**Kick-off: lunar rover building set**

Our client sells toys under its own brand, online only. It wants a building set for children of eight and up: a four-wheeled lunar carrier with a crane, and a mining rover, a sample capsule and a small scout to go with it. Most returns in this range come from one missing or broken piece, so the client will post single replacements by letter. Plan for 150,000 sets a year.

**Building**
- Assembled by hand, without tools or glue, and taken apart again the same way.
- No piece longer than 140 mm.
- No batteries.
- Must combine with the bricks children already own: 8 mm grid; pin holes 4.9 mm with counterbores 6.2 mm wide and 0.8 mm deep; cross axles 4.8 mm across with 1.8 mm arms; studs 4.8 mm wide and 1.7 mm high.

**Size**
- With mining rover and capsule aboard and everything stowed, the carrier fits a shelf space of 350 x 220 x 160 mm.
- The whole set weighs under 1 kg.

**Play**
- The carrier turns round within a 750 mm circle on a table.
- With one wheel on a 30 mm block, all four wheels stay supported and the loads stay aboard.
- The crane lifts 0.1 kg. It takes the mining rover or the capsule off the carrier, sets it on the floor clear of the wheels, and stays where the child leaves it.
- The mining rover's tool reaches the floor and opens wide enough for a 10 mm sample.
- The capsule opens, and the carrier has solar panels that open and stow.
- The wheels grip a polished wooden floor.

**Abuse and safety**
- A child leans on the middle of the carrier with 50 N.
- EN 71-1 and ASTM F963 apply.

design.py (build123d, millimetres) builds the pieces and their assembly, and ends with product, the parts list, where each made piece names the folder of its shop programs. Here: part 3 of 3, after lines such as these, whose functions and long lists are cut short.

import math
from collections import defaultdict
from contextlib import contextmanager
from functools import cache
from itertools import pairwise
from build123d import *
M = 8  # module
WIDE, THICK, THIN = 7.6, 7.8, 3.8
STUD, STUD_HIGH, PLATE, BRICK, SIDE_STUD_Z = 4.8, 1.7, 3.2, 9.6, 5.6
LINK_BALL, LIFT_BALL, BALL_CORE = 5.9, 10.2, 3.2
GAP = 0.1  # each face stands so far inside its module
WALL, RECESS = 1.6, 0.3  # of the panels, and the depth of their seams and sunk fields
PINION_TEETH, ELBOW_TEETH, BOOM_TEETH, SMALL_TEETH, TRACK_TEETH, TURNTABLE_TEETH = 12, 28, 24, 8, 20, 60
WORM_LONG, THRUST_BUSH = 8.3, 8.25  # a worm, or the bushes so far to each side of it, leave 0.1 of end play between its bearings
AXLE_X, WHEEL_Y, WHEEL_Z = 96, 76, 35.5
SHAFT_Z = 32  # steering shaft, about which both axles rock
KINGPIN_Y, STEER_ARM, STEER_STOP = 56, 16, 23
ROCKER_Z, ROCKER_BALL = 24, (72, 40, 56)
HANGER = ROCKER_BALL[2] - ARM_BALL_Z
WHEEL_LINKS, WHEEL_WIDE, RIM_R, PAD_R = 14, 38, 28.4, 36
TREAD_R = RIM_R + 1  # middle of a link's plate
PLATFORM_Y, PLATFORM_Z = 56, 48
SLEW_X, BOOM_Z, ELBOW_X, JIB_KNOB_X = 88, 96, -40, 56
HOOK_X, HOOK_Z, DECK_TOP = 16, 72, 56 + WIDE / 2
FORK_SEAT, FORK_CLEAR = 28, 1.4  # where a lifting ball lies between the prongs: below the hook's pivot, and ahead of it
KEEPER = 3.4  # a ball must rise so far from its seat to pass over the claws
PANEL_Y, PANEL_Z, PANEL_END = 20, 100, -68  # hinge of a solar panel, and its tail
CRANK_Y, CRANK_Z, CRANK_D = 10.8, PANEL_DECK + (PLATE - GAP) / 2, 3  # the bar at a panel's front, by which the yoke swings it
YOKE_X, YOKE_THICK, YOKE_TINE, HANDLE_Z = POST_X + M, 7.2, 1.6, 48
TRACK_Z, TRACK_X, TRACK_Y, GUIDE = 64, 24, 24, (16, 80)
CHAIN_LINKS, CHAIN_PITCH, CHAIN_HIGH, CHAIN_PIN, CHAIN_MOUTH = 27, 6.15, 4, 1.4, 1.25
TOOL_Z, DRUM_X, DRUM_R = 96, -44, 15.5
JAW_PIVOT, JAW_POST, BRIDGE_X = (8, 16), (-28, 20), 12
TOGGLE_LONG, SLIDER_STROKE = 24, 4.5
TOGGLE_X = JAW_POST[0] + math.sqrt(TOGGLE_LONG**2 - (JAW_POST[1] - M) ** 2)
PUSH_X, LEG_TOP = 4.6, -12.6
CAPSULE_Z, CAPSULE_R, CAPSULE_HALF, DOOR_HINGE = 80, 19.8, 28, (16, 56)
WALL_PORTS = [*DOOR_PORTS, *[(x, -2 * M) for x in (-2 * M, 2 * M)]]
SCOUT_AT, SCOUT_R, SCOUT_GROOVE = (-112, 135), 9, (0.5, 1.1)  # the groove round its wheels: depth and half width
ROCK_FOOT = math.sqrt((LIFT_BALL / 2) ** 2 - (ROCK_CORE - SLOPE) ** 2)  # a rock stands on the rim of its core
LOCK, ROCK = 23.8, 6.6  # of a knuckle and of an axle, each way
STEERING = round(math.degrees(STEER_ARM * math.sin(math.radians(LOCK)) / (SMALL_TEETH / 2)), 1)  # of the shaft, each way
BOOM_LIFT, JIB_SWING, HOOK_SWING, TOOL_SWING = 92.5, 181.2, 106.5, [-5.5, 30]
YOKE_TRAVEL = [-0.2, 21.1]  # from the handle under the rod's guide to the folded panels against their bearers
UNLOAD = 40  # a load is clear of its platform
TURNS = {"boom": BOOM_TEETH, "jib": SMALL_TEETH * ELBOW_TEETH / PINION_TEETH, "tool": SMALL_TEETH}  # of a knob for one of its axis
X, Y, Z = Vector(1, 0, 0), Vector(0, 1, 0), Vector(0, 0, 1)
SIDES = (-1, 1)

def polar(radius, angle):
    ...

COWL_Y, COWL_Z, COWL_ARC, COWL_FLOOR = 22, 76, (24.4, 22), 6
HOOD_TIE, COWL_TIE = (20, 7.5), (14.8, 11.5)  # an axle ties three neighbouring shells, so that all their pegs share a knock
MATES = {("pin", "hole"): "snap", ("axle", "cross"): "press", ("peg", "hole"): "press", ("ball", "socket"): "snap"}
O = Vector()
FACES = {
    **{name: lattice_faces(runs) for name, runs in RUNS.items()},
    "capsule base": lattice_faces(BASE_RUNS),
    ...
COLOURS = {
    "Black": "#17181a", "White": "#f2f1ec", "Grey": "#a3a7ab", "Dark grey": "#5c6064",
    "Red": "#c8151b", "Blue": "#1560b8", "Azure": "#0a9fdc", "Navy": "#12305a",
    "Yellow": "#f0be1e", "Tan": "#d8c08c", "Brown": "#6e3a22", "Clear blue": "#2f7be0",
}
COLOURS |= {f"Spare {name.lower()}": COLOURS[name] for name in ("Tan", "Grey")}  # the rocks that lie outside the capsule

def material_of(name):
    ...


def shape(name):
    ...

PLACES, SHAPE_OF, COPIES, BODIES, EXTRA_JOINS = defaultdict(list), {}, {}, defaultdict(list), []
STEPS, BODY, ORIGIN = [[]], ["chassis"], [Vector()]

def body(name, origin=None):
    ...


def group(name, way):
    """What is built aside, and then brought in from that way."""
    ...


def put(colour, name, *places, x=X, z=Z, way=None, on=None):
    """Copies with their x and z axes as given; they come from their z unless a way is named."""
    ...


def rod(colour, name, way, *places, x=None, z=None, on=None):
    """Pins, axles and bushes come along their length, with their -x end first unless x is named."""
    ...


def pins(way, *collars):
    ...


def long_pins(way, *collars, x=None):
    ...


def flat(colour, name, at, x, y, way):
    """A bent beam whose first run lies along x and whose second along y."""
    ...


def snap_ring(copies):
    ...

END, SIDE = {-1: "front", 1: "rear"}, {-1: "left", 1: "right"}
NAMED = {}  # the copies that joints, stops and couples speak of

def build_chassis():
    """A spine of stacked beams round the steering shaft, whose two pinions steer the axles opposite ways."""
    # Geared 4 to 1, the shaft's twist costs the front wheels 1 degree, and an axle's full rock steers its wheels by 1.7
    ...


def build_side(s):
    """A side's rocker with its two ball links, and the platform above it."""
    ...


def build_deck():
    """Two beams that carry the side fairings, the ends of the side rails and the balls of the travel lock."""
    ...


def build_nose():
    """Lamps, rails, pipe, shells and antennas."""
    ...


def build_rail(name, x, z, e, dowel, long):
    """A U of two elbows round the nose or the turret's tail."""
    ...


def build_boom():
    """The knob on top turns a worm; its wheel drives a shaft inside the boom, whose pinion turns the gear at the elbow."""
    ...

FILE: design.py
def build_jib():
    """The fork hangs plumb on a smooth pin. A lifting ball lies between its prongs, shut in by the shank behind and the claws ahead."""
    flat("White", "jib bracket", (ELBOW_X, M, HOOK_Z + M), X, Z, Y)
    pins(-Y, *[(x, 4, HOOK_Z) for x in (-24, -M)])
    put("Azure", "jib beam", (HOOK_X - 6 * M, 0, HOOK_Z), way=-Y)
    with body("hook"):
        rod("Grey", "long smooth pin", -Y, (HOOK_X, -4, HOOK_Z))
        put("Dark grey", "beam 3", (HOOK_X, M, HOOK_Z), z=Y)
        with group("fork", -Y):
            NAMED["hook shank"] = flat("Grey", "hook shank", (HOOK_X + M, 0, HOOK_Z), X, Z, Y)
            long_pins(-Y, *[(HOOK_X + x, -4, HOOK_Z + z) for x, z in ((M, 0), (2 * M, 0), (2 * M, M), (4 * M, M))])
        put("Dark grey", "beam 3", (HOOK_X, -M, HOOK_Z), z=-Y)
        for s in SIDES:
            flat("Grey", "prong", (HOOK_X + 2 * M, s * M, HOOK_Z + M), X, Z, s * Y)
            rod("Red", "axle 2", -Z, (HOOK_X + 4 * M, s * M, DECK_TOP + M))  # folded, the fork lies on the deck with these
            put("Red", "claw", (HOOK_X + 4 * M, s * M, HOOK_Z - M), x=-X, z=s * Z, way=-Z)


def build_turret():
    """The knob at the tail turns a worm under the boom's gear."""
    sill, shaft = BOOM_Z - 3 * M, BOOM_Z - 2 * M
    with group("turret gearbox", Z):
        with body("boom knob"):
            rod("Dark grey", "axle 9", X, (104, 0, shaft))
            NAMED["boom worm"] = put("Dark grey", "worm", (SLEW_X, 0, shaft), z=Y, way=-X)
            for e in SIDES:
                rod("Grey", "bush", e * X, (SLEW_X + e * THRUST_BUSH, 0, shaft))
                put("Grey", "cross block", (SLEW_X + e * 16, 0, sill), x=Z, z=Y, way=e * X, on="turret")
            rod("Red", "bush", X, (128, 0, shaft))
            put("Black", "knob gear", (136, 0, shaft), x=Y, z=X)
        rod("Grey", "axle 7", Y, (72, 0, sill))
        rod("Yellow", "axle 7", Y, (104, 0, sill))
        for s in SIDES:
            rod("Black", "sleeve", s * Y, *[(x, s * M, sill) for x in (72, 104)])
            put("Grey", "lever 2", (72, s * 16, sill), x=Z, z=s * Y)
            put("White", "rail post", (104, s * 16, sill), x=Z, z=s * Y)
            with group(f"{SIDE[s]} turret side", s * Y):
                put("White", "beam 7", (72, s * 24, shaft), z=s * Y)
                pins(-s * Y, *[(x, s * 20, shaft) for x in (80, 96, 104, 112)])
                long_pins(s * Y, (72, s * 28, shaft))
                flat("Black", "tee beam", (80, s * 16, shaft), X, Z, -s * Y)
                put("Grey", "beam 3", (112, s * 16, sill), x=Z, z=-s * Y)
                rod("Blue", "friction pin", s * Y, (112, s * 20, sill))
                put("Black", "turret sill", (72, s * 24, sill), z=s * Y)
                rod("Red", "axle pin", s * Y, (120, s * 28, shaft), x=-s * Y)
                put("White", "lever 7", (120, s * 32, shaft), x=-X, z=s * Y)
    with body("boom"):
        with group("boom", Z):
            build_boom()
        NAMED["boom wheel"] = put("Dark grey", "boom gear", (SLEW_X, 0, BOOM_Z), z=Y, way=Z)
        rod("Grey", "axle 5", Y, (SLEW_X, 0, BOOM_Z))
    pins(X, *[(108, s * 16, BOOM_Z) for s in SIDES])
    put("White", "beam 7", (112, -24, BOOM_Z), x=Y, z=X)
    build_rail("tail rail", 128, BOOM_Z, 1, "axle 3", 3 * M)
    for s in SIDES:
        rod("Dark grey", "sleeve", -X, (104, s * 24, BOOM_Z))
        with group(f"{SIDE[s]} cowl", s * Y):
            put("White", "middle cowl", (SLEW_X, s * COWL_Y, COWL_Z), x=-s * X, z=s * Y)
            rod("Grey", "axle 3", X, (SLEW_X, s * (COWL_Y + COWL_TIE[1]), COWL_Z + COWL_TIE[0]))
            for e in SIDES:
                put("White", f"{SIDE[s]} {END[e]} cowl", (SLEW_X + e * M, s * COWL_Y, COWL_Z), z=s * Y, way=e * X)


def build_wheel(e, s):
    """A ring of links wrapped tight round a sprocket, behind a lattice face."""
    name, out = f"{END[e]} {SIDE[s]} wheel", s * Y
    spokes = [Vector(math.cos(a), 0, math.sin(a)) for a in (2 * math.pi * i / WHEEL_LINKS for i in range(WHEEL_LINKS))]
    with body(name, (e * AXLE_X, s * WHEEL_Y, WHEEL_Z)):
        with group(name, out):
            put("Black", "sprocket", O, z=out)
            snap_ring([put("White", "tread link", r * TREAD_R, x=r.cross(Y), z=r) for r in spokes])
            NAMED[name] = [put("Azure", "pad", r * (TREAD_R + WALL / 2), x=r.cross(Y), z=r) for r in spokes]
        put("White", "wheel face", out * 12, z=out)
        put("White", "hub disc", out * 15.7, z=out)


def chain_pins():
    """The rollers, a pitch apart, round both gears and over the guide."""

    def walk(guide_r):
        gear_r = CHAIN_PITCH / 2 / math.sin(2 * math.pi / TRACK_TEETH)
        wheels = [(complex(-TRACK_X, TRACK_Z), gear_r), (complex(TRACK_X, TRACK_Z), gear_r), (complex(*GUIDE), guide_r)]
        turns = [math.atan2((b - a).imag, (b - a).real) % math.tau + math.asin((ra - rb) / abs(b - a)) for (a, ra), (b, rb) in pairwise(wheels + wheels[:1])]
        path = [c + r * complex(*polar(1, t0 + (t1 - t0) * i / 40 - math.pi / 2)) for (c, r), t0, t1 in zip(wheels[1:] + wheels[:1], turns, turns[1:] + [math.tau]) for i in range(41)]
        found = [path[0]]
        for a, b in pairwise(path * 2):
            while abs(b - found[-1]) >= CHAIN_PITCH and len(found) <= CHAIN_LINKS:
                way = (b - a) / abs(b - a)
                rel = (found[-1] - a) / way
                found.append(a + way * (rel.real + math.sqrt(CHAIN_PITCH**2 - rel.imag**2)))
        return found

    small, large = 5, 9
    for _ in range(30):
        found = walk((small + large) / 2)
        small, large = ((small + large) / 2, large) if found[-1].real > found[0].real else (small, (small + large) / 2)
    return [Vector(p.real, 0, p.imag) for p in found[:-1]]


def build_tool():
    """Pushing the red lever drives the toggle links forward and spreads the jaws against the band."""
    # The slider's nose bears on the frame and its tail under the bridge: a guide 28 long for a finger 16 to 20 above it
    keel = TOOL_Z - M
    put("Black", "tool frame", (-3 * M, 0, keel))
    with body("slider"), group("slider", Z):
        put("Dark grey", "slider", (0, 0, TOOL_Z))
        flat("Red", "push lever", (PUSH_X, 0, TOOL_Z), X, Z, Z)
        rod("Grey", "axle 3", Y, (PUSH_X, 0, TOOL_Z))
    rod("Grey", "smooth pin", Z, *[(JAW_PIVOT[0], s * JAW_PIVOT[1], keel + 4) for s in SIDES])
    for s in SIDES:
        post, toggle = Vector(JAW_POST[0], s * JAW_POST[1]), Vector(TOGGLE_X, s * M)
        with body(f"{SIDE[s]} jaw"):
            with group(f"{SIDE[s]} jaw", Z):
                put("Grey", "jaw", (JAW_PIVOT[0], s * JAW_PIVOT[1], TOOL_Z), z=s * Z)
                pins(-s * Y, *[(DRUM_X, s * 16, z) for z in (keel, TOOL_Z)])
                put("Grey", "drum cup", (DRUM_X, s * GAP, keel), z=s * Y, way=-s * Y)
                rod("Brown", "axle 3", Z, post + Z * (TOOL_Z + 4))
            put("Black", "toggle link", toggle + Z * (TOOL_Z + 6), x=post - toggle, on=f"{SIDE[s]} toggle")
            rod("Grey", "stop axle 2", Z, toggle + Z * (TOOL_Z + M - GAP), on="slider")
            rod("Grey", "band pulley", Z, post + Z * (TOOL_Z + 10))
    with group("bridge", Z):
        put("Dark grey", "bridge", (BRIDGE_X - M, 0, TOOL_Z + M))
        long_pins(-Z, *[(BRIDGE_X, s * M, TOOL_Z + 4) for s in SIDES], x=Z)
        put("Dark grey", "ring", *[(BRIDGE_X, s * M, TOOL_Z) for s in SIDES], way=-Z)
    NAMED["band"] = put("Red", "band", (JAW_POST[0], 0, TOOL_Z + 10), x=Y)
    STEPS[-1][-1]["in_place"] = "wound"
    flat("Black", "ball mast", (-16, 0, TOOL_Z + 12), X, Z, Z)


def build_miner():
    """The knob at its tail tilts the tool through a worm; the tracks idle."""
    shaft = TRACK_Z + M
    with body("tool knob"):
        rod("Black", "axle 8", X, (12, 0, shaft))
        NAMED["tool worm"] = put("Dark grey", "worm", (0, 0, shaft), z=-Y, way=-X)
        for e in SIDES:
            rod("Grey", "bush", e * X, (e * THRUST_BUSH, 0, shaft))
            put("Dark grey", "cross block", (e * 16, 0, TRACK_Z), x=Z, z=Y, way=e * X, on="miner")
        put("Black", "knob gear", (40, 0, shaft), x=Y, z=X)
    rod("Grey", "axle 5", Y, *[(e * 16, 0, TRACK_Z) for e in SIDES])
    with body("tool"):
        NAMED["tool wheel"] = put("Grey", "small gear", (0, 0, TRACK_Z), z=Y, way=-Z)
        rod("Tan", "axle 7", Y, (0, 0, TRACK_Z))
        for s in (1, -1):
            rod("Grey", "half bush", s * Y, (0, s * 6, TRACK_Z))
            put("Black", "lift lever", (0, s * 10, TRACK_Z), x=Z, z=s * Y)
            if s > 0:
                rod("Grey", "axle 3", Y, (0, 0, TOOL_Z - M))
                with group("tool", -Y):
                    build_tool()
    rollers = chain_pins()
    for s in SIDES:
        out, plane = s * Y, Y * (s * TRACK_Y)
        with group(f"{SIDE[s]} track", out):
            flat("Grey", "track frame", (-TRACK_X, s * 16, TRACK_Z), X, Z, out)
            for e, colour in ((-1, "Yellow"), (1, "Red")):
                rod(colour, "axle pin", out, (e * M, s * 20, TRACK_Z), x=-out)
            flat("White", "track shield", plane + Vector(-M, 0, TRACK_Z), X, Z, out)
            rod("Grey", "smooth pin", out, (GUIDE[0], s * 20, GUIDE[1]))
            put("Dark grey", "ring", plane + Vector(GUIDE[0], 0, GUIDE[1]), z=out)
            for e in SIDES:
                hub = Vector(e * TRACK_X, 0, TRACK_Z)
                seated = max(rollers, key=lambda p: e * p.X) - hub
                with body(f"{END[e]} {SIDE[s]} track gear"):
                    with group(f"{END[e]} {SIDE[s]} track gear", out):
                        NAMED[END[e], SIDE[s], "track gear"] = put("Azure", "track gear", plane + hub, x=seated, z=out)
                        rod("Brown", "stop axle 3", out, hub + out * (TRACK_Y + 4.8), z=seated)
                    rod("Grey", "bush", -out, hub + out * M, z=seated)
            links = [put("White", "chain link", plane + a, x=b - a, z=Y.cross(b - a).normalized()) for a, b in pairwise(rollers + rollers[:1])]
            snap_ring(links)
            for e in SIDES:
                NAMED[END[e], SIDE[s], "link"] = max(zip(links, rollers), key=lambda pair: e * pair[1].X)[0]


def build_capsule():
    """A frame between two domes, with a wall on one side and a door on the other. The rocks in it are."""
    base = DOOR_HINGE[1]
    put("Dark grey", "capsule base", (-4 * M, 0, base))
    pins(Z, *[(e * M, 0, base + 4) for e in SIDES])
    put("Black", "capsule frame", (0, 0, CAPSULE_Z), z=-Y, way=Z)
    put("Black", "ball post", (0, 0, CAPSULE_Z + 3 * M), z=-Y, way=Z)
    pins(-Y, *[(x, -4, CAPSULE_Z + z) for x, z in WALL_PORTS])
    put("White", "capsule wall", (0, 0, CAPSULE_Z), z=-Y)
    for e in SIDES:
        rod("Grey", "axle 3", e * X, (e * 32, 0, CAPSULE_Z))
        put("White", "dome", (e * (CAPSULE_HALF + GAP), 0, CAPSULE_Z), x=Y, z=e * X)
    floor = CAPSULE_Z - 2 * M + WIDE / 2 + 0.05
    for colour, x in (("Tan", -13), ("Grey", 13)):
        put(colour, "rock", (x, 0, floor + LIFT_BALL / 2), way=Y)
    NAMED["door"] = put("White", "capsule door", (0, 0, CAPSULE_Z), x=-X, z=Y, way=Y + Z, on="capsule door")
    NAMED["door pins"] = [rod("Red", "door grip pin", e * X, (e * 20, *DOOR_HINGE)) for e in SIDES]


def build_scout():
    """The prospecting rover: a studded hull on two beams."""
    deck = SCOUT_R + M / 2 + GAP
    decks = [deck + PLATE + i * BRICK for i in range(3)]
    put("Grey", "plate 2x4", (0, 0, deck))
    put("Grey", "stud block", *[(e * M, s * 4, SCOUT_R) for e in SIDES for s in SIDES], x=Y, way=-Z)
    for s in SIDES:
        out = s * Y
        rod("Blue", "friction pin", out, *[(e * M, s * M, SCOUT_R) for e in SIDES])
        with group(f"{SIDE[s]} scout beam", out):
            put("Grey", "beam 5", (-2 * M, s * 12, SCOUT_R), z=out)
            for e in SIDES:
                rod("Tan", "smooth axle pin", out, (e * 2 * M, s * 2 * M, SCOUT_R), x=-out)
                put("White", "scout wheel", (e * 2 * M, s * 20, SCOUT_R), z=out)
    for z in decks[:2]:
        put("White", "side brick", (0, 0, z))
        for s in SIDES:
            for e in SIDES:
                put("Navy", "solar tile", (e * M, s * M, z + SIDE_STUD_Z), x=s * e * Z, z=s * Y)
    for x in (-4, 4):
        put("Grey", "solar tile", (x, 0, decks[2]))
    put("Black", "whip", *[(12, s * 4, decks[2]) for s in SIDES])
    put("Grey", "plate 1x1", (-12, -4, decks[2]))
    put("Azure", "plate 1x1", (-12, 4, decks[2]))


build_chassis()
for s in SIDES:
    build_side(s)
build_deck()
build_nose()
with body("turret"):
    with group("crane", Z):
        build_turret()
    for s in SIDES:
        rod("Red", "stop pin", s * Y, *[(SLEW_X + e * M, s * 28, BOOM_Z - 3 * M) for e in SIDES])
for e in SIDES:
    for s in SIDES:
        build_wheel(e, s)
with body("miner", (0, -PLATFORM_Y, 0)), group("mining rover", Z):
    build_miner()
with body("capsule", (0, PLATFORM_Y, 0)), group("capsule", Z):
    build_capsule()
CARRIED = len(COPIES)
with body("chassis", (*SCOUT_AT, 0)):
    with group("scout", Z):
        build_scout()
    put("Clear blue", "crystal", *[(x, y, 0) for x in (-2 * M, 0) for y in (4.5 * M, 6 * M)], z=-Y, way=Z)
    for colour, y in (("Spare tan", 7.5 * M), ("Spare grey", 10.5 * M)):
        put(colour, "rock", *[(-1.5 * M * i, y + 1.5 * M * j, ROCK_FOOT) for i in range(3) for j in range(2)])


def joins():
    """Pairs of copies whose faces mate on one line."""
    lines, found = defaultdict(list), {}
    for copy, (name, place) in COPIES.items():
        own = Plane(place)
        for kind, middle, axis, long in FACES.get(name, ()):
            at = own.from_local_coords(middle)
            way = own.from_local_coords(middle + axis) - at
            way *= 1 if way.dot(Vector(1, 0.3, 0.1)) > 0 else -1
            foot = at - way * at.dot(way)
            lines[tuple(round(v + 0.013, 1) for v in (*way, *foot))].append((copy, kind, at.dot(way), long))
    for faces in lines.values():
        for a, male, p, long_a in faces:
            for b, female, q, long_b in faces:
                if (male, female) in MATES and a != b and (long_a + long_b) / 2 - abs(p - q) > 1.2:
                    found[a, b] = MATES[male, female]
    body_of = {copy: name for name, copies in BODIES.items() for copy in copies}
    pivots = [set(loop["between"]) for loop in mechanism()["loops"]]
    return [[a, b, how] for (a, b), how in found.items() if {body_of[a], body_of[b]} not in pivots] + EXTRA_JOINS


def order(steps, corners):
    """Each step with its travel: as far as it takes to be clear of all that is there."""
    done, there = [], []
    for step in steps:
        way = step["from"].normalized()
        if "group" in step:
            inner, new = order(step["steps"], corners)
            done.append({"group": step["group"], "steps": inner})
        else:
            new = [p for copy in step["put"] for p in corners[copy]]
        done.append({"put": step.get("put") or ["@" + step["group"]]})
        if "in_place" in step:
            done[-1]["in_place"] = step["in_place"]
        elif there:
            reach = lambda points: [x * way_x + y * way_y + z * way_z for x, y, z in points]
            way_x, way_y, way_z = way
            done[-1].update({"from": [round(v, 4) for v in way], "travel": math.ceil(max(reach(there)) - min(reach(new))) + 1})
        there += new
    return done, there


def joint(name, kind, on, at, axis, moves=None, **more):
    return {"name": name, "type": kind, "on": on, "moves": moves or name, "at": list(at), "axis": list(axis), **more}


def knobs(**angles):
    """How far the knobs turn for these angles of boom, jib or tool."""
    return {f"{name} knob": round(angle * TURNS[name], 1) for name, angle in angles.items()}


def mechanism():
    joints, loops, couples, followers = [], [], [], []
    joints.append(joint("steering", "hinge", "chassis", (0, 0, SHAFT_Z), X, "steering shaft", range=[-STEERING, STEERING]))
    for s in SIDES:
        joints.append(joint(f"{SIDE[s]} rocker", "hinge", "chassis", (0, s * 24, ROCKER_Z), Y))
    for e in SIDES:
        beam, rod_x = f"{END[e]} axle", e * (AXLE_X - STEER_ARM)
        joints.append(joint(beam, "hinge", "chassis", (e * AXLE_X, 0, SHAFT_Z), X, **({"range": [-ROCK, ROCK], "lifted": True} if e < 0 else {})))
        for s in SIDES:
            corner, ball = f"{END[e]} {SIDE[s]}", Vector(e * ROCKER_BALL[0], s * ROCKER_BALL[1], ROCKER_BALL[2])
            joints.append(joint(f"{corner} knuckle", "hinge", beam, (e * AXLE_X, s * KINGPIN_Y, SHAFT_Z), Z))
            joints.append(joint(f"{corner} wheel", "hinge", f"{corner} knuckle", (e * AXLE_X, s * WHEEL_Y, WHEEL_Z), Y))
            joints.append(joint(f"{corner} hanger", "ball", f"{SIDE[s]} rocker", ball, Y))
            loops.append({"between": [f"{corner} hanger", beam], "type": "ball", "at": list(ball - Z * HANGER), "axis": list(Y)})
        joints.append(joint(f"{END[e]} track rod", "hinge", f"{END[e]} left knuckle", (rod_x, -KINGPIN_Y, SHAFT_Z + M), Z))
        loops.append({"between": [f"{END[e]} track rod", f"{END[e]} right knuckle"], "at": [rod_x, KINGPIN_Y, SHAFT_Z + M], "axis": list(Z)})
        couples.append({"follows": f"{END[e]} left knuckle", "drive": "steering", "ratio": round(e * LOCK / STEERING, 4), "between": [NAMED[END[e], "rack"], NAMED[END[e], "pinion"]]})

    # The worms lock themselves: boom, jib and tool stay where their knobs leave them.
    raised = knobs(boom=70)
    joints += [
        joint("slew", "hinge", "chassis", (SLEW_X, 0, 64), Z, "turret", after=raised),
        joint("boom knob", "hinge", "turret", (SLEW_X, 0, BOOM_Z - 16), X, range=[0, BOOM_LIFT * TURNS["boom"]]),
        joint("boom", "hinge", "turret", (SLEW_X, 0, BOOM_Z), Y, range=[0, BOOM_LIFT]),
        joint("jib knob", "hinge", "boom", (JIB_KNOB_X, 0, BOOM_Z), Z, range=[0, round(JIB_SWING * TURNS["jib"])], after=raised),
        joint("jib shaft", "hinge", "boom", (20, M, BOOM_Z), X),
        joint("jib", "hinge", "boom", (ELBOW_X, 0, BOOM_Z), Y, range=[0, JIB_SWING], after=raised),
        joint("hook", "hinge", "jib", (HOOK_X, 0, HOOK_Z), Y, range=[-HOOK_SWING, HOOK_SWING], after=knobs(boom=70, jib=90), holds_by="load"),  # it swings free on its smooth pin
    ]
    couples += [
        {"follows": "boom", "drive": "boom knob", "ratio": 1 / BOOM_TEETH, "between": [NAMED["boom wheel"], NAMED["boom worm"]]},
        {"follows": "jib shaft", "drive": "jib knob", "ratio": 1 / SMALL_TEETH, "between": [NAMED["jib wheel"], NAMED["jib worm"]]},
        {"follows": "jib", "drive": "jib shaft", "ratio": PINION_TEETH / ELBOW_TEETH, "between": [NAMED["elbow gear"], NAMED["pinion"]]},
        {"follows": "tool", "drive": "tool knob", "ratio": 1 / SMALL_TEETH, "between": [NAMED["tool wheel"], NAMED["tool worm"]]},
    ]
    held = {s: [NAMED[SIDE[s], "panel pin"], NAMED[SIDE[s], "carrier"]] for s in SIDES}
    joints.append(joint("solar lift", "slide", "chassis", (YOKE_X, 0, HANDLE_Z + 2.5 * M), -Z, range=YOKE_TRAVEL, holds_by=held[-1]))
    for s in SIDES:
        joints.append(joint(f"{SIDE[s]} solar panel", "hinge", "chassis", (PANEL_END - 4, s * PANEL_Y, PANEL_Z), s * X, holds_by=held[s]))
        loops.append({"between": ["solar lift", f"{SIDE[s]} solar panel"], "type": "slot", "at": [YOKE_X, s * CRANK_Y, CRANK_Z], "axis": list(X), "along": list(Y)})

    miner = Vector(0, -PLATFORM_Y, 0)
    joints += [
        joint("miner", "slide", "chassis", miner + Z * TRACK_Z, Z, range=[0, UNLOAD], loose=True),
        joint("tool knob", "hinge", "miner", miner + Z * (TRACK_Z + M), X, range=[angle * TURNS["tool"] for angle in TOOL_SWING]),
        joint("tool", "hinge", "miner", miner + Z * TRACK_Z, -Y, range=TOOL_SWING),
        joint("slider", "slide", "tool", miner + Vector(-12, 0, TOOL_Z), -X, range=[0, SLIDER_STROKE]),
        joint("capsule", "slide", "chassis", (0, PLATFORM_Y, CAPSULE_Z), Z, range=[0, UNLOAD], loose=True),
        joint("capsule door", "hinge", "capsule", (0, PLATFORM_Y + DOOR_HINGE[0], DOOR_HINGE[1]), -X, range=[0, 90], holds_by=[NAMED["door pins"][0], NAMED["door"]]),
    ]
    for s in SIDES:
        joints.append(joint(f"{SIDE[s]} jaw", "hinge", "tool", miner + Vector(JAW_PIVOT[0], s * JAW_PIVOT[1], TOOL_Z), Z))
        joints.append(joint(f"{SIDE[s]} toggle", "hinge", "slider", miner + Vector(TOGGLE_X, s * M, TOOL_Z + 6), Z))
        loops.append({"between": [f"{SIDE[s]} toggle", f"{SIDE[s]} jaw"], "at": list(miner + Vector(JAW_POST[0], s * JAW_POST[1], TOOL_Z + 6)), "axis": list(Z)})
        for e in SIDES:
            joints.append(joint(f"{END[e]} {SIDE[s]} track gear", "hinge", "miner", miner + Vector(e * TRACK_X, s * TRACK_Y, TRACK_Z), Y))
            followers.append({"joint": f"{END[e]} {SIDE[s]} track gear", "between": [NAMED[END[e], SIDE[s], "track gear"], NAMED[END[e], SIDE[s], "link"]], "pushed": True})
    stops = [{"joint": "steering", "at": at, "between": [NAMED["front", "left", "knuckle"], NAMED["front", "beam"]]} for at in (-STEERING, STEERING)]
    band_ends = [[f"{SIDE[s]} jaw", list(miner + Vector(JAW_POST[0], s * JAW_POST[1], TOOL_Z + 10))] for s in SIDES]
    return {"joints": joints, "loops": loops, "couples": couples, "followers": followers, "stops": stops, "springs": [{"copy": NAMED["band"], "from": band_ends[0], "to": band_ends[1]}]}


def crane_at(reach, height):
    """Boom and jib angles that bring the fork's pivot so far from the slewing axis and its seat so high, and the angle at which its weight then hangs it."""
    boom, jib = SLEW_X - ELBOW_X, Vector(HOOK_X - ELBOW_X, BOOM_Z - HOOK_Z)
    aim = Vector(reach, height + FORK_SEAT - BOOM_Z)
    corner = lambda a, b, across: math.acos((a**2 + b**2 - across**2) / (2 * a * b))
    lift = math.degrees(math.atan2(aim.Y, aim.X) + corner(boom, aim.length, jib.length))
    fold = math.degrees(corner(boom, jib.length, aim.length) - math.atan2(jib.Y, jib.X))
    return knobs(boom=lift, jib=fold) | {"hook": round(90 - lift - fold, 2)}


def show():
    mast = Vector(SLEW_X + M, PLATFORM_Y)  # from the slewing axis to the miner's ball
    reach, ball = mast.length - FORK_CLEAR, TOOL_Z + 36
    moves = [
        ({"roll": 60, "steering": STEERING}, 0.8),
        ({"roll": 120, "steering": 0, "solar lift": round(CRANK_Z - PANEL_Z + PANEL_Y - CRANK_Y, 2), **knobs(tool=16)}, 0.8),
        ({"front axle": ROCK - 1, **knobs(boom=15, tool=0), "hook": 17}, 0.4),  # the fork trails on the chassis, and then hangs free
        ({"front axle": 0, **knobs(boom=30), "hook": 60}, 0.3),
        ({"capsule door": 88, **knobs(boom=60), "hook": 30}, 0.4),
        (crane_at(reach - 2 * M, ball + 3 * M), 0.6),
        ({"slew": round(math.degrees(math.atan2(mast.Y, mast.X)), 2)}, 0.5),
        (crane_at(reach - 2 * M, ball - KEEPER - 1.5), 0.4),
        (crane_at(reach - 3, ball - KEEPER - 0.3), 0.3),  # the claws pass under the ball
        (crane_at(reach, ball - KEEPER + 1.2), 0.15),
        (crane_at(reach, ball), 0.15),  # and the fork rises until the ball lies behind them
        *[(crane_at(reach, ball + lift) | {"miner": lift}, 0.25) for lift in range(10, UNLOAD + 1, 10)],
        ({"slider": SLIDER_STROKE}, 0.6),
    ]
    return [{"move": move, "seconds": seconds} for move, seconds in moves]


def piece_entry(piece, name):
    colour = piece[: -len(name) - 1]
    if name == "band":
        return {"bought": "silicone band 26 x 1.4", "material": "silicone", "finish": COLOURS[colour] + " plastic", "grams": 0.2}
    entry = {"folder": name.replace(" ", "_"), "material": material_of(name), "finish": COLOURS[colour] + " plastic"}
    if name.endswith("grip pin"):
        entry["flexible"] = True  # its ribbed prongs are springs, drawn as they are moulded
    if name == "rock" and not colour.startswith("Spare"):
        entry["rattles"] = True
    return entry


if __name__ == "__main__":
    assembly = Compound(children=[
        *[place * shape("antenna") for place in PLACES["Black antenna"]],  # Black antenna
        *[place * shape("axle 10") for place in PLACES["Black axle 10"]],  # Black axle 10
        *[place * shape("axle 11") for place in PLACES["Brown axle 11"]],  # Brown axle 11
        *[place * shape("axle 12") for place in PLACES["Black axle 12"]],  # Black axle 12
        *[place * shape("axle 2") for place in PLACES["Red axle 2"]],  # Red axle 2
        *[place * shape("axle 3") for place in PLACES["Brown axle 3"]],  # Brown axle 3
        *[place * shape("axle 3") for place in PLACES["Grey axle 3"]],  # Grey axle 3
        *[place * shape("axle 3") for place in PLACES["Red axle 3"]],  # Red axle 3
        *[place * shape("axle 4") for place in PLACES["Grey axle 4"]],  # Grey axle 4
        *[place * shape("axle 5") for place in PLACES["Grey axle 5"]],  # Grey axle 5
        *[place * shape("axle 6") for place in PLACES["Black axle 6"]],  # Black axle 6
        *[place * shape("axle 6") for place in PLACES["Red axle 6"]],  # Red axle 6
        *[place * shape("axle 7") for place in PLACES["Grey axle 7"]],  # Grey axle 7
        *[place * shape("axle 7") for place in PLACES["Tan axle 7"]],  # Tan axle 7
        *[place * shape("axle 7") for place in PLACES["Yellow axle 7"]],  # Yellow axle 7
        *[place * shape("axle 8") for place in PLACES["Black axle 8"]],  # Black axle 8
        *[place * shape("axle 9") for place in PLACES["Black axle 9"]],  # Black axle 9
        *[place * shape("axle 9") for place in PLACES["Dark grey axle 9"]],  # Dark grey axle 9
        *[place * shape("axle beam") for place in PLACES["Black axle beam"]],  # Black axle beam
        *[place * shape("axle joiner") for place in PLACES["Black axle joiner"]],  # Black axle joiner
        *[place * shape("axle pin") for place in PLACES["Red axle pin"]],  # Red axle pin
        *[place * shape("axle pin") for place in PLACES["Yellow axle pin"]],  # Yellow axle pin
        *[place * shape("ball arm") for place in PLACES["Dark grey ball arm"]],  # Dark grey ball arm
        *[place * shape("ball mast") for place in PLACES["Black ball mast"]],  # Black ball mast
        *[place * shape("ball pin") for place in PLACES["Red ball pin"]],  # Red ball pin
        *[place * shape("ball post") for place in PLACES["Black ball post"]],  # Black ball post
        *[place * shape("band") for place in PLACES["Red band"]],  # Red band
        *[place * shape("band pulley") for place in PLACES["Grey band pulley"]],  # Grey band pulley
        *[place * shape("beam 11") for place in PLACES["Black beam 11"]],  # Black beam 11
        *[place * shape("beam 11") for place in PLACES["Dark grey beam 11"]],  # Dark grey beam 11
        *[place * shape("beam 13") for place in PLACES["Black beam 13"]],  # Black beam 13
        *[place * shape("beam 15") for place in PLACES["Black beam 15"]],  # Black beam 15
        *[place * shape("beam 15") for place in PLACES["Dark grey beam 15"]],  # Dark grey beam 15
        *[place * shape("beam 2") for place in PLACES["Dark grey beam 2"]],  # Dark grey beam 2
        *[place * shape("beam 2") for place in PLACES["Grey beam 2"]],  # Grey beam 2
        *[place * shape("beam 3") for place in PLACES["Black beam 3"]],  # Black beam 3
        *[place * shape("beam 3") for place in PLACES["Dark grey beam 3"]],  # Dark grey beam 3
        *[place * shape("beam 3") for place in PLACES["Grey beam 3"]],  # Grey beam 3
        *[place * shape("beam 3") for place in PLACES["White beam 3"]],  # White beam 3
        *[place * shape("beam 5") for place in PLACES["Black beam 5"]],  # Black beam 5
        *[place * shape("beam 5") for place in PLACES["Dark grey beam 5"]],  # Dark grey beam 5
        *[place * shape("beam 5") for place in PLACES["Grey beam 5"]],  # Grey beam 5
        *[place * shape("beam 5") for place in PLACES["White beam 5"]],  # White beam 5
        *[place * shape("beam 7") for place in PLACES["Azure beam 7"]],  # Azure beam 7
        *[place * shape("beam 7") for place in PLACES["Navy beam 7"]],  # Navy beam 7
        *[place * shape("beam 7") for place in PLACES["White beam 7"]],  # White beam 7
        *[place * shape("belly pan") for place in PLACES["White belly pan"]],  # White belly pan
        *[place * shape("bent beam 2x4") for place in PLACES["Azure bent beam 2x4"]],  # Azure bent beam 2x4
        *[place * shape("bent beam 2x4") for place in PLACES["Black bent beam 2x4"]],  # Black bent beam 2x4
        *[place * shape("bent beam 3x3") for place in PLACES["Black bent beam 3x3"]],  # Black bent beam 3x3
        *[place * shape("bent beam 3x5") for place in PLACES["Dark grey bent beam 3x5"]],  # Dark grey bent beam 3x5
        *[place * shape("boom gear") for place in PLACES["Dark grey boom gear"]],  # Dark grey boom gear
        *[place * shape("boom panel") for place in PLACES["White boom panel"]],  # White boom panel
        *[place * shape("boom root") for place in PLACES["Black boom root"]],  # Black boom root
        *[place * shape("boom spine") for place in PLACES["White boom spine"]],  # White boom spine
        *[place * shape("boom tail") for place in PLACES["White boom tail"]],  # White boom tail
        *[place * shape("boom tie") for place in PLACES["White boom tie"]],  # White boom tie
        *[place * shape("boom tip") for place in PLACES["White boom tip"]],  # White boom tip
        *[place * shape("bridge") for place in PLACES["Dark grey bridge"]],  # Dark grey bridge
        *[place * shape("bulkhead") for place in PLACES["Black bulkhead"]],  # Black bulkhead
        *[place * shape("bush") for place in PLACES["Black bush"]],  # Black bush
        *[place * shape("bush") for place in PLACES["Grey bush"]],  # Grey bush
        *[place * shape("bush") for place in PLACES["Red bush"]],  # Red bush
        *[place * shape("capsule base") for place in PLACES["Dark grey capsule base"]],  # Dark grey capsule base
        *[place * shape("capsule door") for place in PLACES["White capsule door"]],  # White capsule door
        *[place * shape("capsule frame") for place in PLACES["Black capsule frame"]],  # Black capsule frame
        *[place * shape("capsule wall") for place in PLACES["White capsule wall"]],  # White capsule wall
        *[place * shape("chain link") for place in PLACES["White chain link"]],  # White chain link
        *[place * shape("cheek bearer") for place in PLACES["White cheek bearer"]],  # White cheek bearer
        *[place * shape("claw") for place in PLACES["Red claw"]],  # Red claw
        *[place * shape("cross beam 11") for place in PLACES["Dark grey cross beam 11"]],  # Dark grey cross beam 11
        *[place * shape("cross beam 11") for place in PLACES["White cross beam 11"]],  # White cross beam 11
        *[place * shape("cross block") for place in PLACES["Dark grey cross block"]],  # Dark grey cross block
        *[place * shape("cross block") for place in PLACES["Grey cross block"]],  # Grey cross block
        *[place * shape("cross block") for place in PLACES["White cross block"]],  # White cross block
        *[place * shape("cross block 3") for place in PLACES["Black cross block 3"]],  # Black cross block 3
        *[place * shape("cross connector") for place in PLACES["Black cross connector"]],  # Black cross connector
        *[place * shape("crystal") for place in PLACES["Clear blue crystal"]],  # Clear blue crystal
        *[place * shape("dogleg") for place in PLACES["Black dogleg"]],  # Black dogleg
        *[place * shape("dome") for place in PLACES["White dome"]],  # White dome
        *[place * shape("door grip pin") for place in PLACES["Red door grip pin"]],  # Red door grip pin
        *[place * shape("drum cup") for place in PLACES["Grey drum cup"]],  # Grey drum cup
        *[place * shape("elbow") for place in PLACES["Dark grey elbow"]],  # Dark grey elbow
        *[place * shape("elbow gear") for place in PLACES["Black elbow gear"]],  # Black elbow gear
        *[place * shape("friction pin") for place in PLACES["Black friction pin"]],  # Black friction pin
        *[place * shape("friction pin") for place in PLACES["Blue friction pin"]],  # Blue friction pin
        *[place * shape("grille") for place in PLACES["Dark grey grille"]],  # Dark grey grille
        *[place * shape("grip pin") for place in PLACES["Navy grip pin"]],  # Navy grip pin
        *[place * shape("half bush") for place in PLACES["Grey half bush"]],  # Grey half bush
        *[place * shape("hanger") for place in PLACES["Grey hanger"]],  # Grey hanger
        *[place * shape("hood stripe") for place in PLACES["Red hood stripe"]],  # Red hood stripe
        *[place * shape("hook shank") for place in PLACES["Grey hook shank"]],  # Grey hook shank
        *[place * shape("hub disc") for place in PLACES["White hub disc"]],  # White hub disc
        *[place * shape("jaw") for place in PLACES["Grey jaw"]],  # Grey jaw
        *[place * shape("jib beam") for place in PLACES["Azure jib beam"]],  # Azure jib beam
        *[place * shape("jib bracket") for place in PLACES["White jib bracket"]],  # White jib bracket
        *[place * shape("knob gear") for place in PLACES["Black knob gear"]],  # Black knob gear
        *[place * shape("knuckle") for place in PLACES["Grey knuckle"]],  # Grey knuckle
        *[place * shape("lamp base") for place in PLACES["Dark grey lamp base"]],  # Dark grey lamp base
        *[place * shape("lamp bracket") for place in PLACES["Grey lamp bracket"]],  # Grey lamp bracket
        *[place * shape("left cheek") for place in PLACES["White left cheek"]],  # White left cheek
        *[place * shape("left front cowl") for place in PLACES["White left front cowl"]],  # White left front cowl
        *[place * shape("left hood") for place in PLACES["White left hood"]],  # White left hood
        *[place * shape("left hood wing") for place in PLACES["Azure left hood wing"]],  # Azure left hood wing
        *[place * shape("left rear cowl") for place in PLACES["White left rear cowl"]],  # White left rear cowl
        *[place * shape("left side fairing") for place in PLACES["White left side fairing"]],  # White left side fairing
        *[place * shape("left solar back") for place in PLACES["White left solar back"]],  # White left solar back
        *[place * shape("left solar carrier") for place in PLACES["Black left solar carrier"]],  # Black left solar carrier
        *[place * shape("lens") for place in PLACES["Clear blue lens"]],  # Clear blue lens
        *[place * shape("lever 2") for place in PLACES["Grey lever 2"]],  # Grey lever 2
        *[place * shape("lever 7") for place in PLACES["White lever 7"]],  # White lever 7
        *[place * shape("lift lever") for place in PLACES["Black lift lever"]],  # Black lift lever
        *[place * shape("locator") for place in PLACES["Grey locator"]],  # Grey locator
        *[place * shape("long axle pin") for place in PLACES["Blue long axle pin"]],  # Blue long axle pin
        *[place * shape("long pin") for place in PLACES["Blue long pin"]],  # Blue long pin
        *[place * shape("long smooth pin") for place in PLACES["Grey long smooth pin"]],  # Grey long smooth pin
        *[place * shape("middle cowl") for place in PLACES["White middle cowl"]],  # White middle cowl
        *[place * shape("nose bearer") for place in PLACES["Black nose bearer"]],  # Black nose bearer
        *[place * shape("nose keel") for place in PLACES["Dark grey nose keel"]],  # Dark grey nose keel
        *[place * shape("pad") for place in PLACES["Azure pad"]],  # Azure pad
        *[place * shape("plate 1x1") for place in PLACES["Azure plate 1x1"]],  # Azure plate 1x1
        *[place * shape("plate 1x1") for place in PLACES["Grey plate 1x1"]],  # Grey plate 1x1
        *[place * shape("plate 2x4") for place in PLACES["Grey plate 2x4"]],  # Grey plate 2x4
        *[place * shape("platform frame") for place in PLACES["White platform frame"]],  # White platform frame
        *[place * shape("prong") for place in PLACES["Grey prong"]],  # Grey prong
        *[place * shape("push lever") for place in PLACES["Red push lever"]],  # Red push lever
        *[place * shape("rack") for place in PLACES["Black rack"]],  # Black rack
        *[place * shape("rail post") for place in PLACES["White rail post"]],  # White rail post
        *[place * shape("right cheek") for place in PLACES["White right cheek"]],  # White right cheek
        *[place * shape("right front cowl") for place in PLACES["White right front cowl"]],  # White right front cowl
        *[place * shape("right hood") for place in PLACES["White right hood"]],  # White right hood
        *[place * shape("right hood wing") for place in PLACES["Azure right hood wing"]],  # Azure right hood wing
        *[place * shape("right rear cowl") for place in PLACES["White right rear cowl"]],  # White right rear cowl
        *[place * shape("right side fairing") for place in PLACES["White right side fairing"]],  # White right side fairing
        *[place * shape("right solar back") for place in PLACES["White right solar back"]],  # White right solar back
        *[place * shape("right solar carrier") for place in PLACES["Black right solar carrier"]],  # Black right solar carrier
        *[place * shape("ring") for place in PLACES["Black ring"]],  # Black ring
        *[place * shape("ring") for place in PLACES["Dark grey ring"]],  # Dark grey ring
        *[place * shape("ring") for place in PLACES["Red ring"]],  # Red ring
        *[place * shape("rock") for place in PLACES["Grey rock"]],  # Grey rock
        *[place * shape("rock") for place in PLACES["Spare grey rock"]],  # Spare grey rock
        *[place * shape("rock") for place in PLACES["Spare tan rock"]],  # Spare tan rock
        *[place * shape("rock") for place in PLACES["Tan rock"]],  # Tan rock
        *[place * shape("rod guide") for place in PLACES["Black rod guide"]],  # Black rod guide
        *[place * shape("scout wheel") for place in PLACES["White scout wheel"]],  # White scout wheel
        *[place * shape("short axle") for place in PLACES["Grey short axle"]],  # Grey short axle
        *[place * shape("side brick") for place in PLACES["White side brick"]],  # White side brick
        *[place * shape("side rail") for place in PLACES["Dark grey side rail"]],  # Dark grey side rail

        *[place * shape("sleeve") for place in PLACES["Black sleeve"]],  # Black sleeve
        *[place * shape("sleeve") for place in PLACES["Dark grey sleeve"]],  # Dark grey sleeve
        *[place * shape("sleeve") for place in PLACES["Red sleeve"]],  # Red sleeve
        *[place * shape("sleeve") for place in PLACES["White sleeve"]],  # White sleeve
        *[place * shape("slider") for place in PLACES["Dark grey slider"]],  # Dark grey slider
        *[place * shape("small gear") for place in PLACES["Grey small gear"]],  # Grey small gear
        *[place * shape("smooth axle pin") for place in PLACES["Tan smooth axle pin"]],  # Tan smooth axle pin
        *[place * shape("smooth pin") for place in PLACES["Grey smooth pin"]],  # Grey smooth pin
        *[place * shape("solar tile") for place in PLACES["Grey solar tile"]],  # Grey solar tile
        *[place * shape("solar tile") for place in PLACES["Navy solar tile"]],  # Navy solar tile
        *[place * shape("sprocket") for place in PLACES["Black sprocket"]],  # Black sprocket
        *[place * shape("stop axle 2") for place in PLACES["Grey stop axle 2"]],  # Grey stop axle 2
        *[place * shape("stop axle 2") for place in PLACES["Tan stop axle 2"]],  # Tan stop axle 2
        *[place * shape("stop axle 3") for place in PLACES["Brown stop axle 3"]],  # Brown stop axle 3
        *[place * shape("stop axle 3") for place in PLACES["Yellow stop axle 3"]],  # Yellow stop axle 3
        *[place * shape("stop axle 4") for place in PLACES["Grey stop axle 4"]],  # Grey stop axle 4
        *[place * shape("stop pin") for place in PLACES["Red stop pin"]],  # Red stop pin
        *[place * shape("stud block") for place in PLACES["Grey stud block"]],  # Grey stud block
        *[place * shape("tee beam") for place in PLACES["Black tee beam"]],  # Black tee beam
        *[place * shape("tee connector") for place in PLACES["Dark grey tee connector"]],  # Dark grey tee connector
        *[place * shape("toggle link") for place in PLACES["Black toggle link"]],  # Black toggle link
        *[place * shape("tool frame") for place in PLACES["Black tool frame"]],  # Black tool frame
        *[place * shape("track frame") for place in PLACES["Grey track frame"]],  # Grey track frame
        *[place * shape("track gear") for place in PLACES["Azure track gear"]],  # Azure track gear
        *[place * shape("track shield") for place in PLACES["White track shield"]],  # White track shield
        *[place * shape("tread link") for place in PLACES["White tread link"]],  # White tread link
        *[place * shape("turntable base") for place in PLACES["Black turntable base"]],  # Black turntable base
        *[place * shape("turntable top") for place in PLACES["Black turntable top"]],  # Black turntable top
        *[place * shape("turret sill") for place in PLACES["Black turret sill"]],  # Black turret sill
        *[place * shape("wheel axle") for place in PLACES["Red wheel axle"]],  # Red wheel axle
        *[place * shape("wheel face") for place in PLACES["White wheel face"]],  # White wheel face
        *[place * shape("whip") for place in PLACES["Black whip"]],  # Black whip
        *[place * shape("worm") for place in PLACES["Dark grey worm"]],  # Dark grey worm
        *[place * shape("yoke") for place in PLACES["Black yoke"]],  # Black yoke
    ])

    boxes = {name: shape(name).bounding_box(optimal=False) for name in set(SHAPE_OF.values())}
    spans = {name: [Vector(x, y, z) for x in (b.min.X, b.max.X) for y in (b.min.Y, b.max.Y) for z in (b.min.Z, b.max.Z)] for name, b in boxes.items()}
    corners = {copy: [tuple(Plane(place).from_local_coords(p)) for p in spans[name]] for copy, (name, place) in COPIES.items()}

    product = {
        "name": "Lunar rover building set",
        "yearly": 150000,
        "pieces": {piece: piece_entry(piece, name) for piece, name in SHAPE_OF.items()},
        "bodies": {"chassis": [], **{name: copies for name, copies in BODIES.items() if name != "chassis"}},
        "joins": joins() + [[NAMED["turntable"], NAMED["race"], "snap"]],
        **mechanism(),
        "rolls": {"along": [-1, 0, 0], "wheels": [[name, *NAMED[name]] for name in (f"{END[e]} {SIDE[s]} wheel" for e in SIDES for s in SIDES)]},
        "order": order(STEPS[0], corners)[0],
        "show": show(),
        "beside": list(COPIES)[CARRIED:],
        "drives": [],  # every axis is worked by hand
        "tools": [{"on": NAMED["hook shank"], "at": [HOOK_X + FORK_SEAT, 0, HOOK_Z], "payload_kg": 0.1}],
        "spec": {"size": [310, 190, 130], "grams": 850},
    }
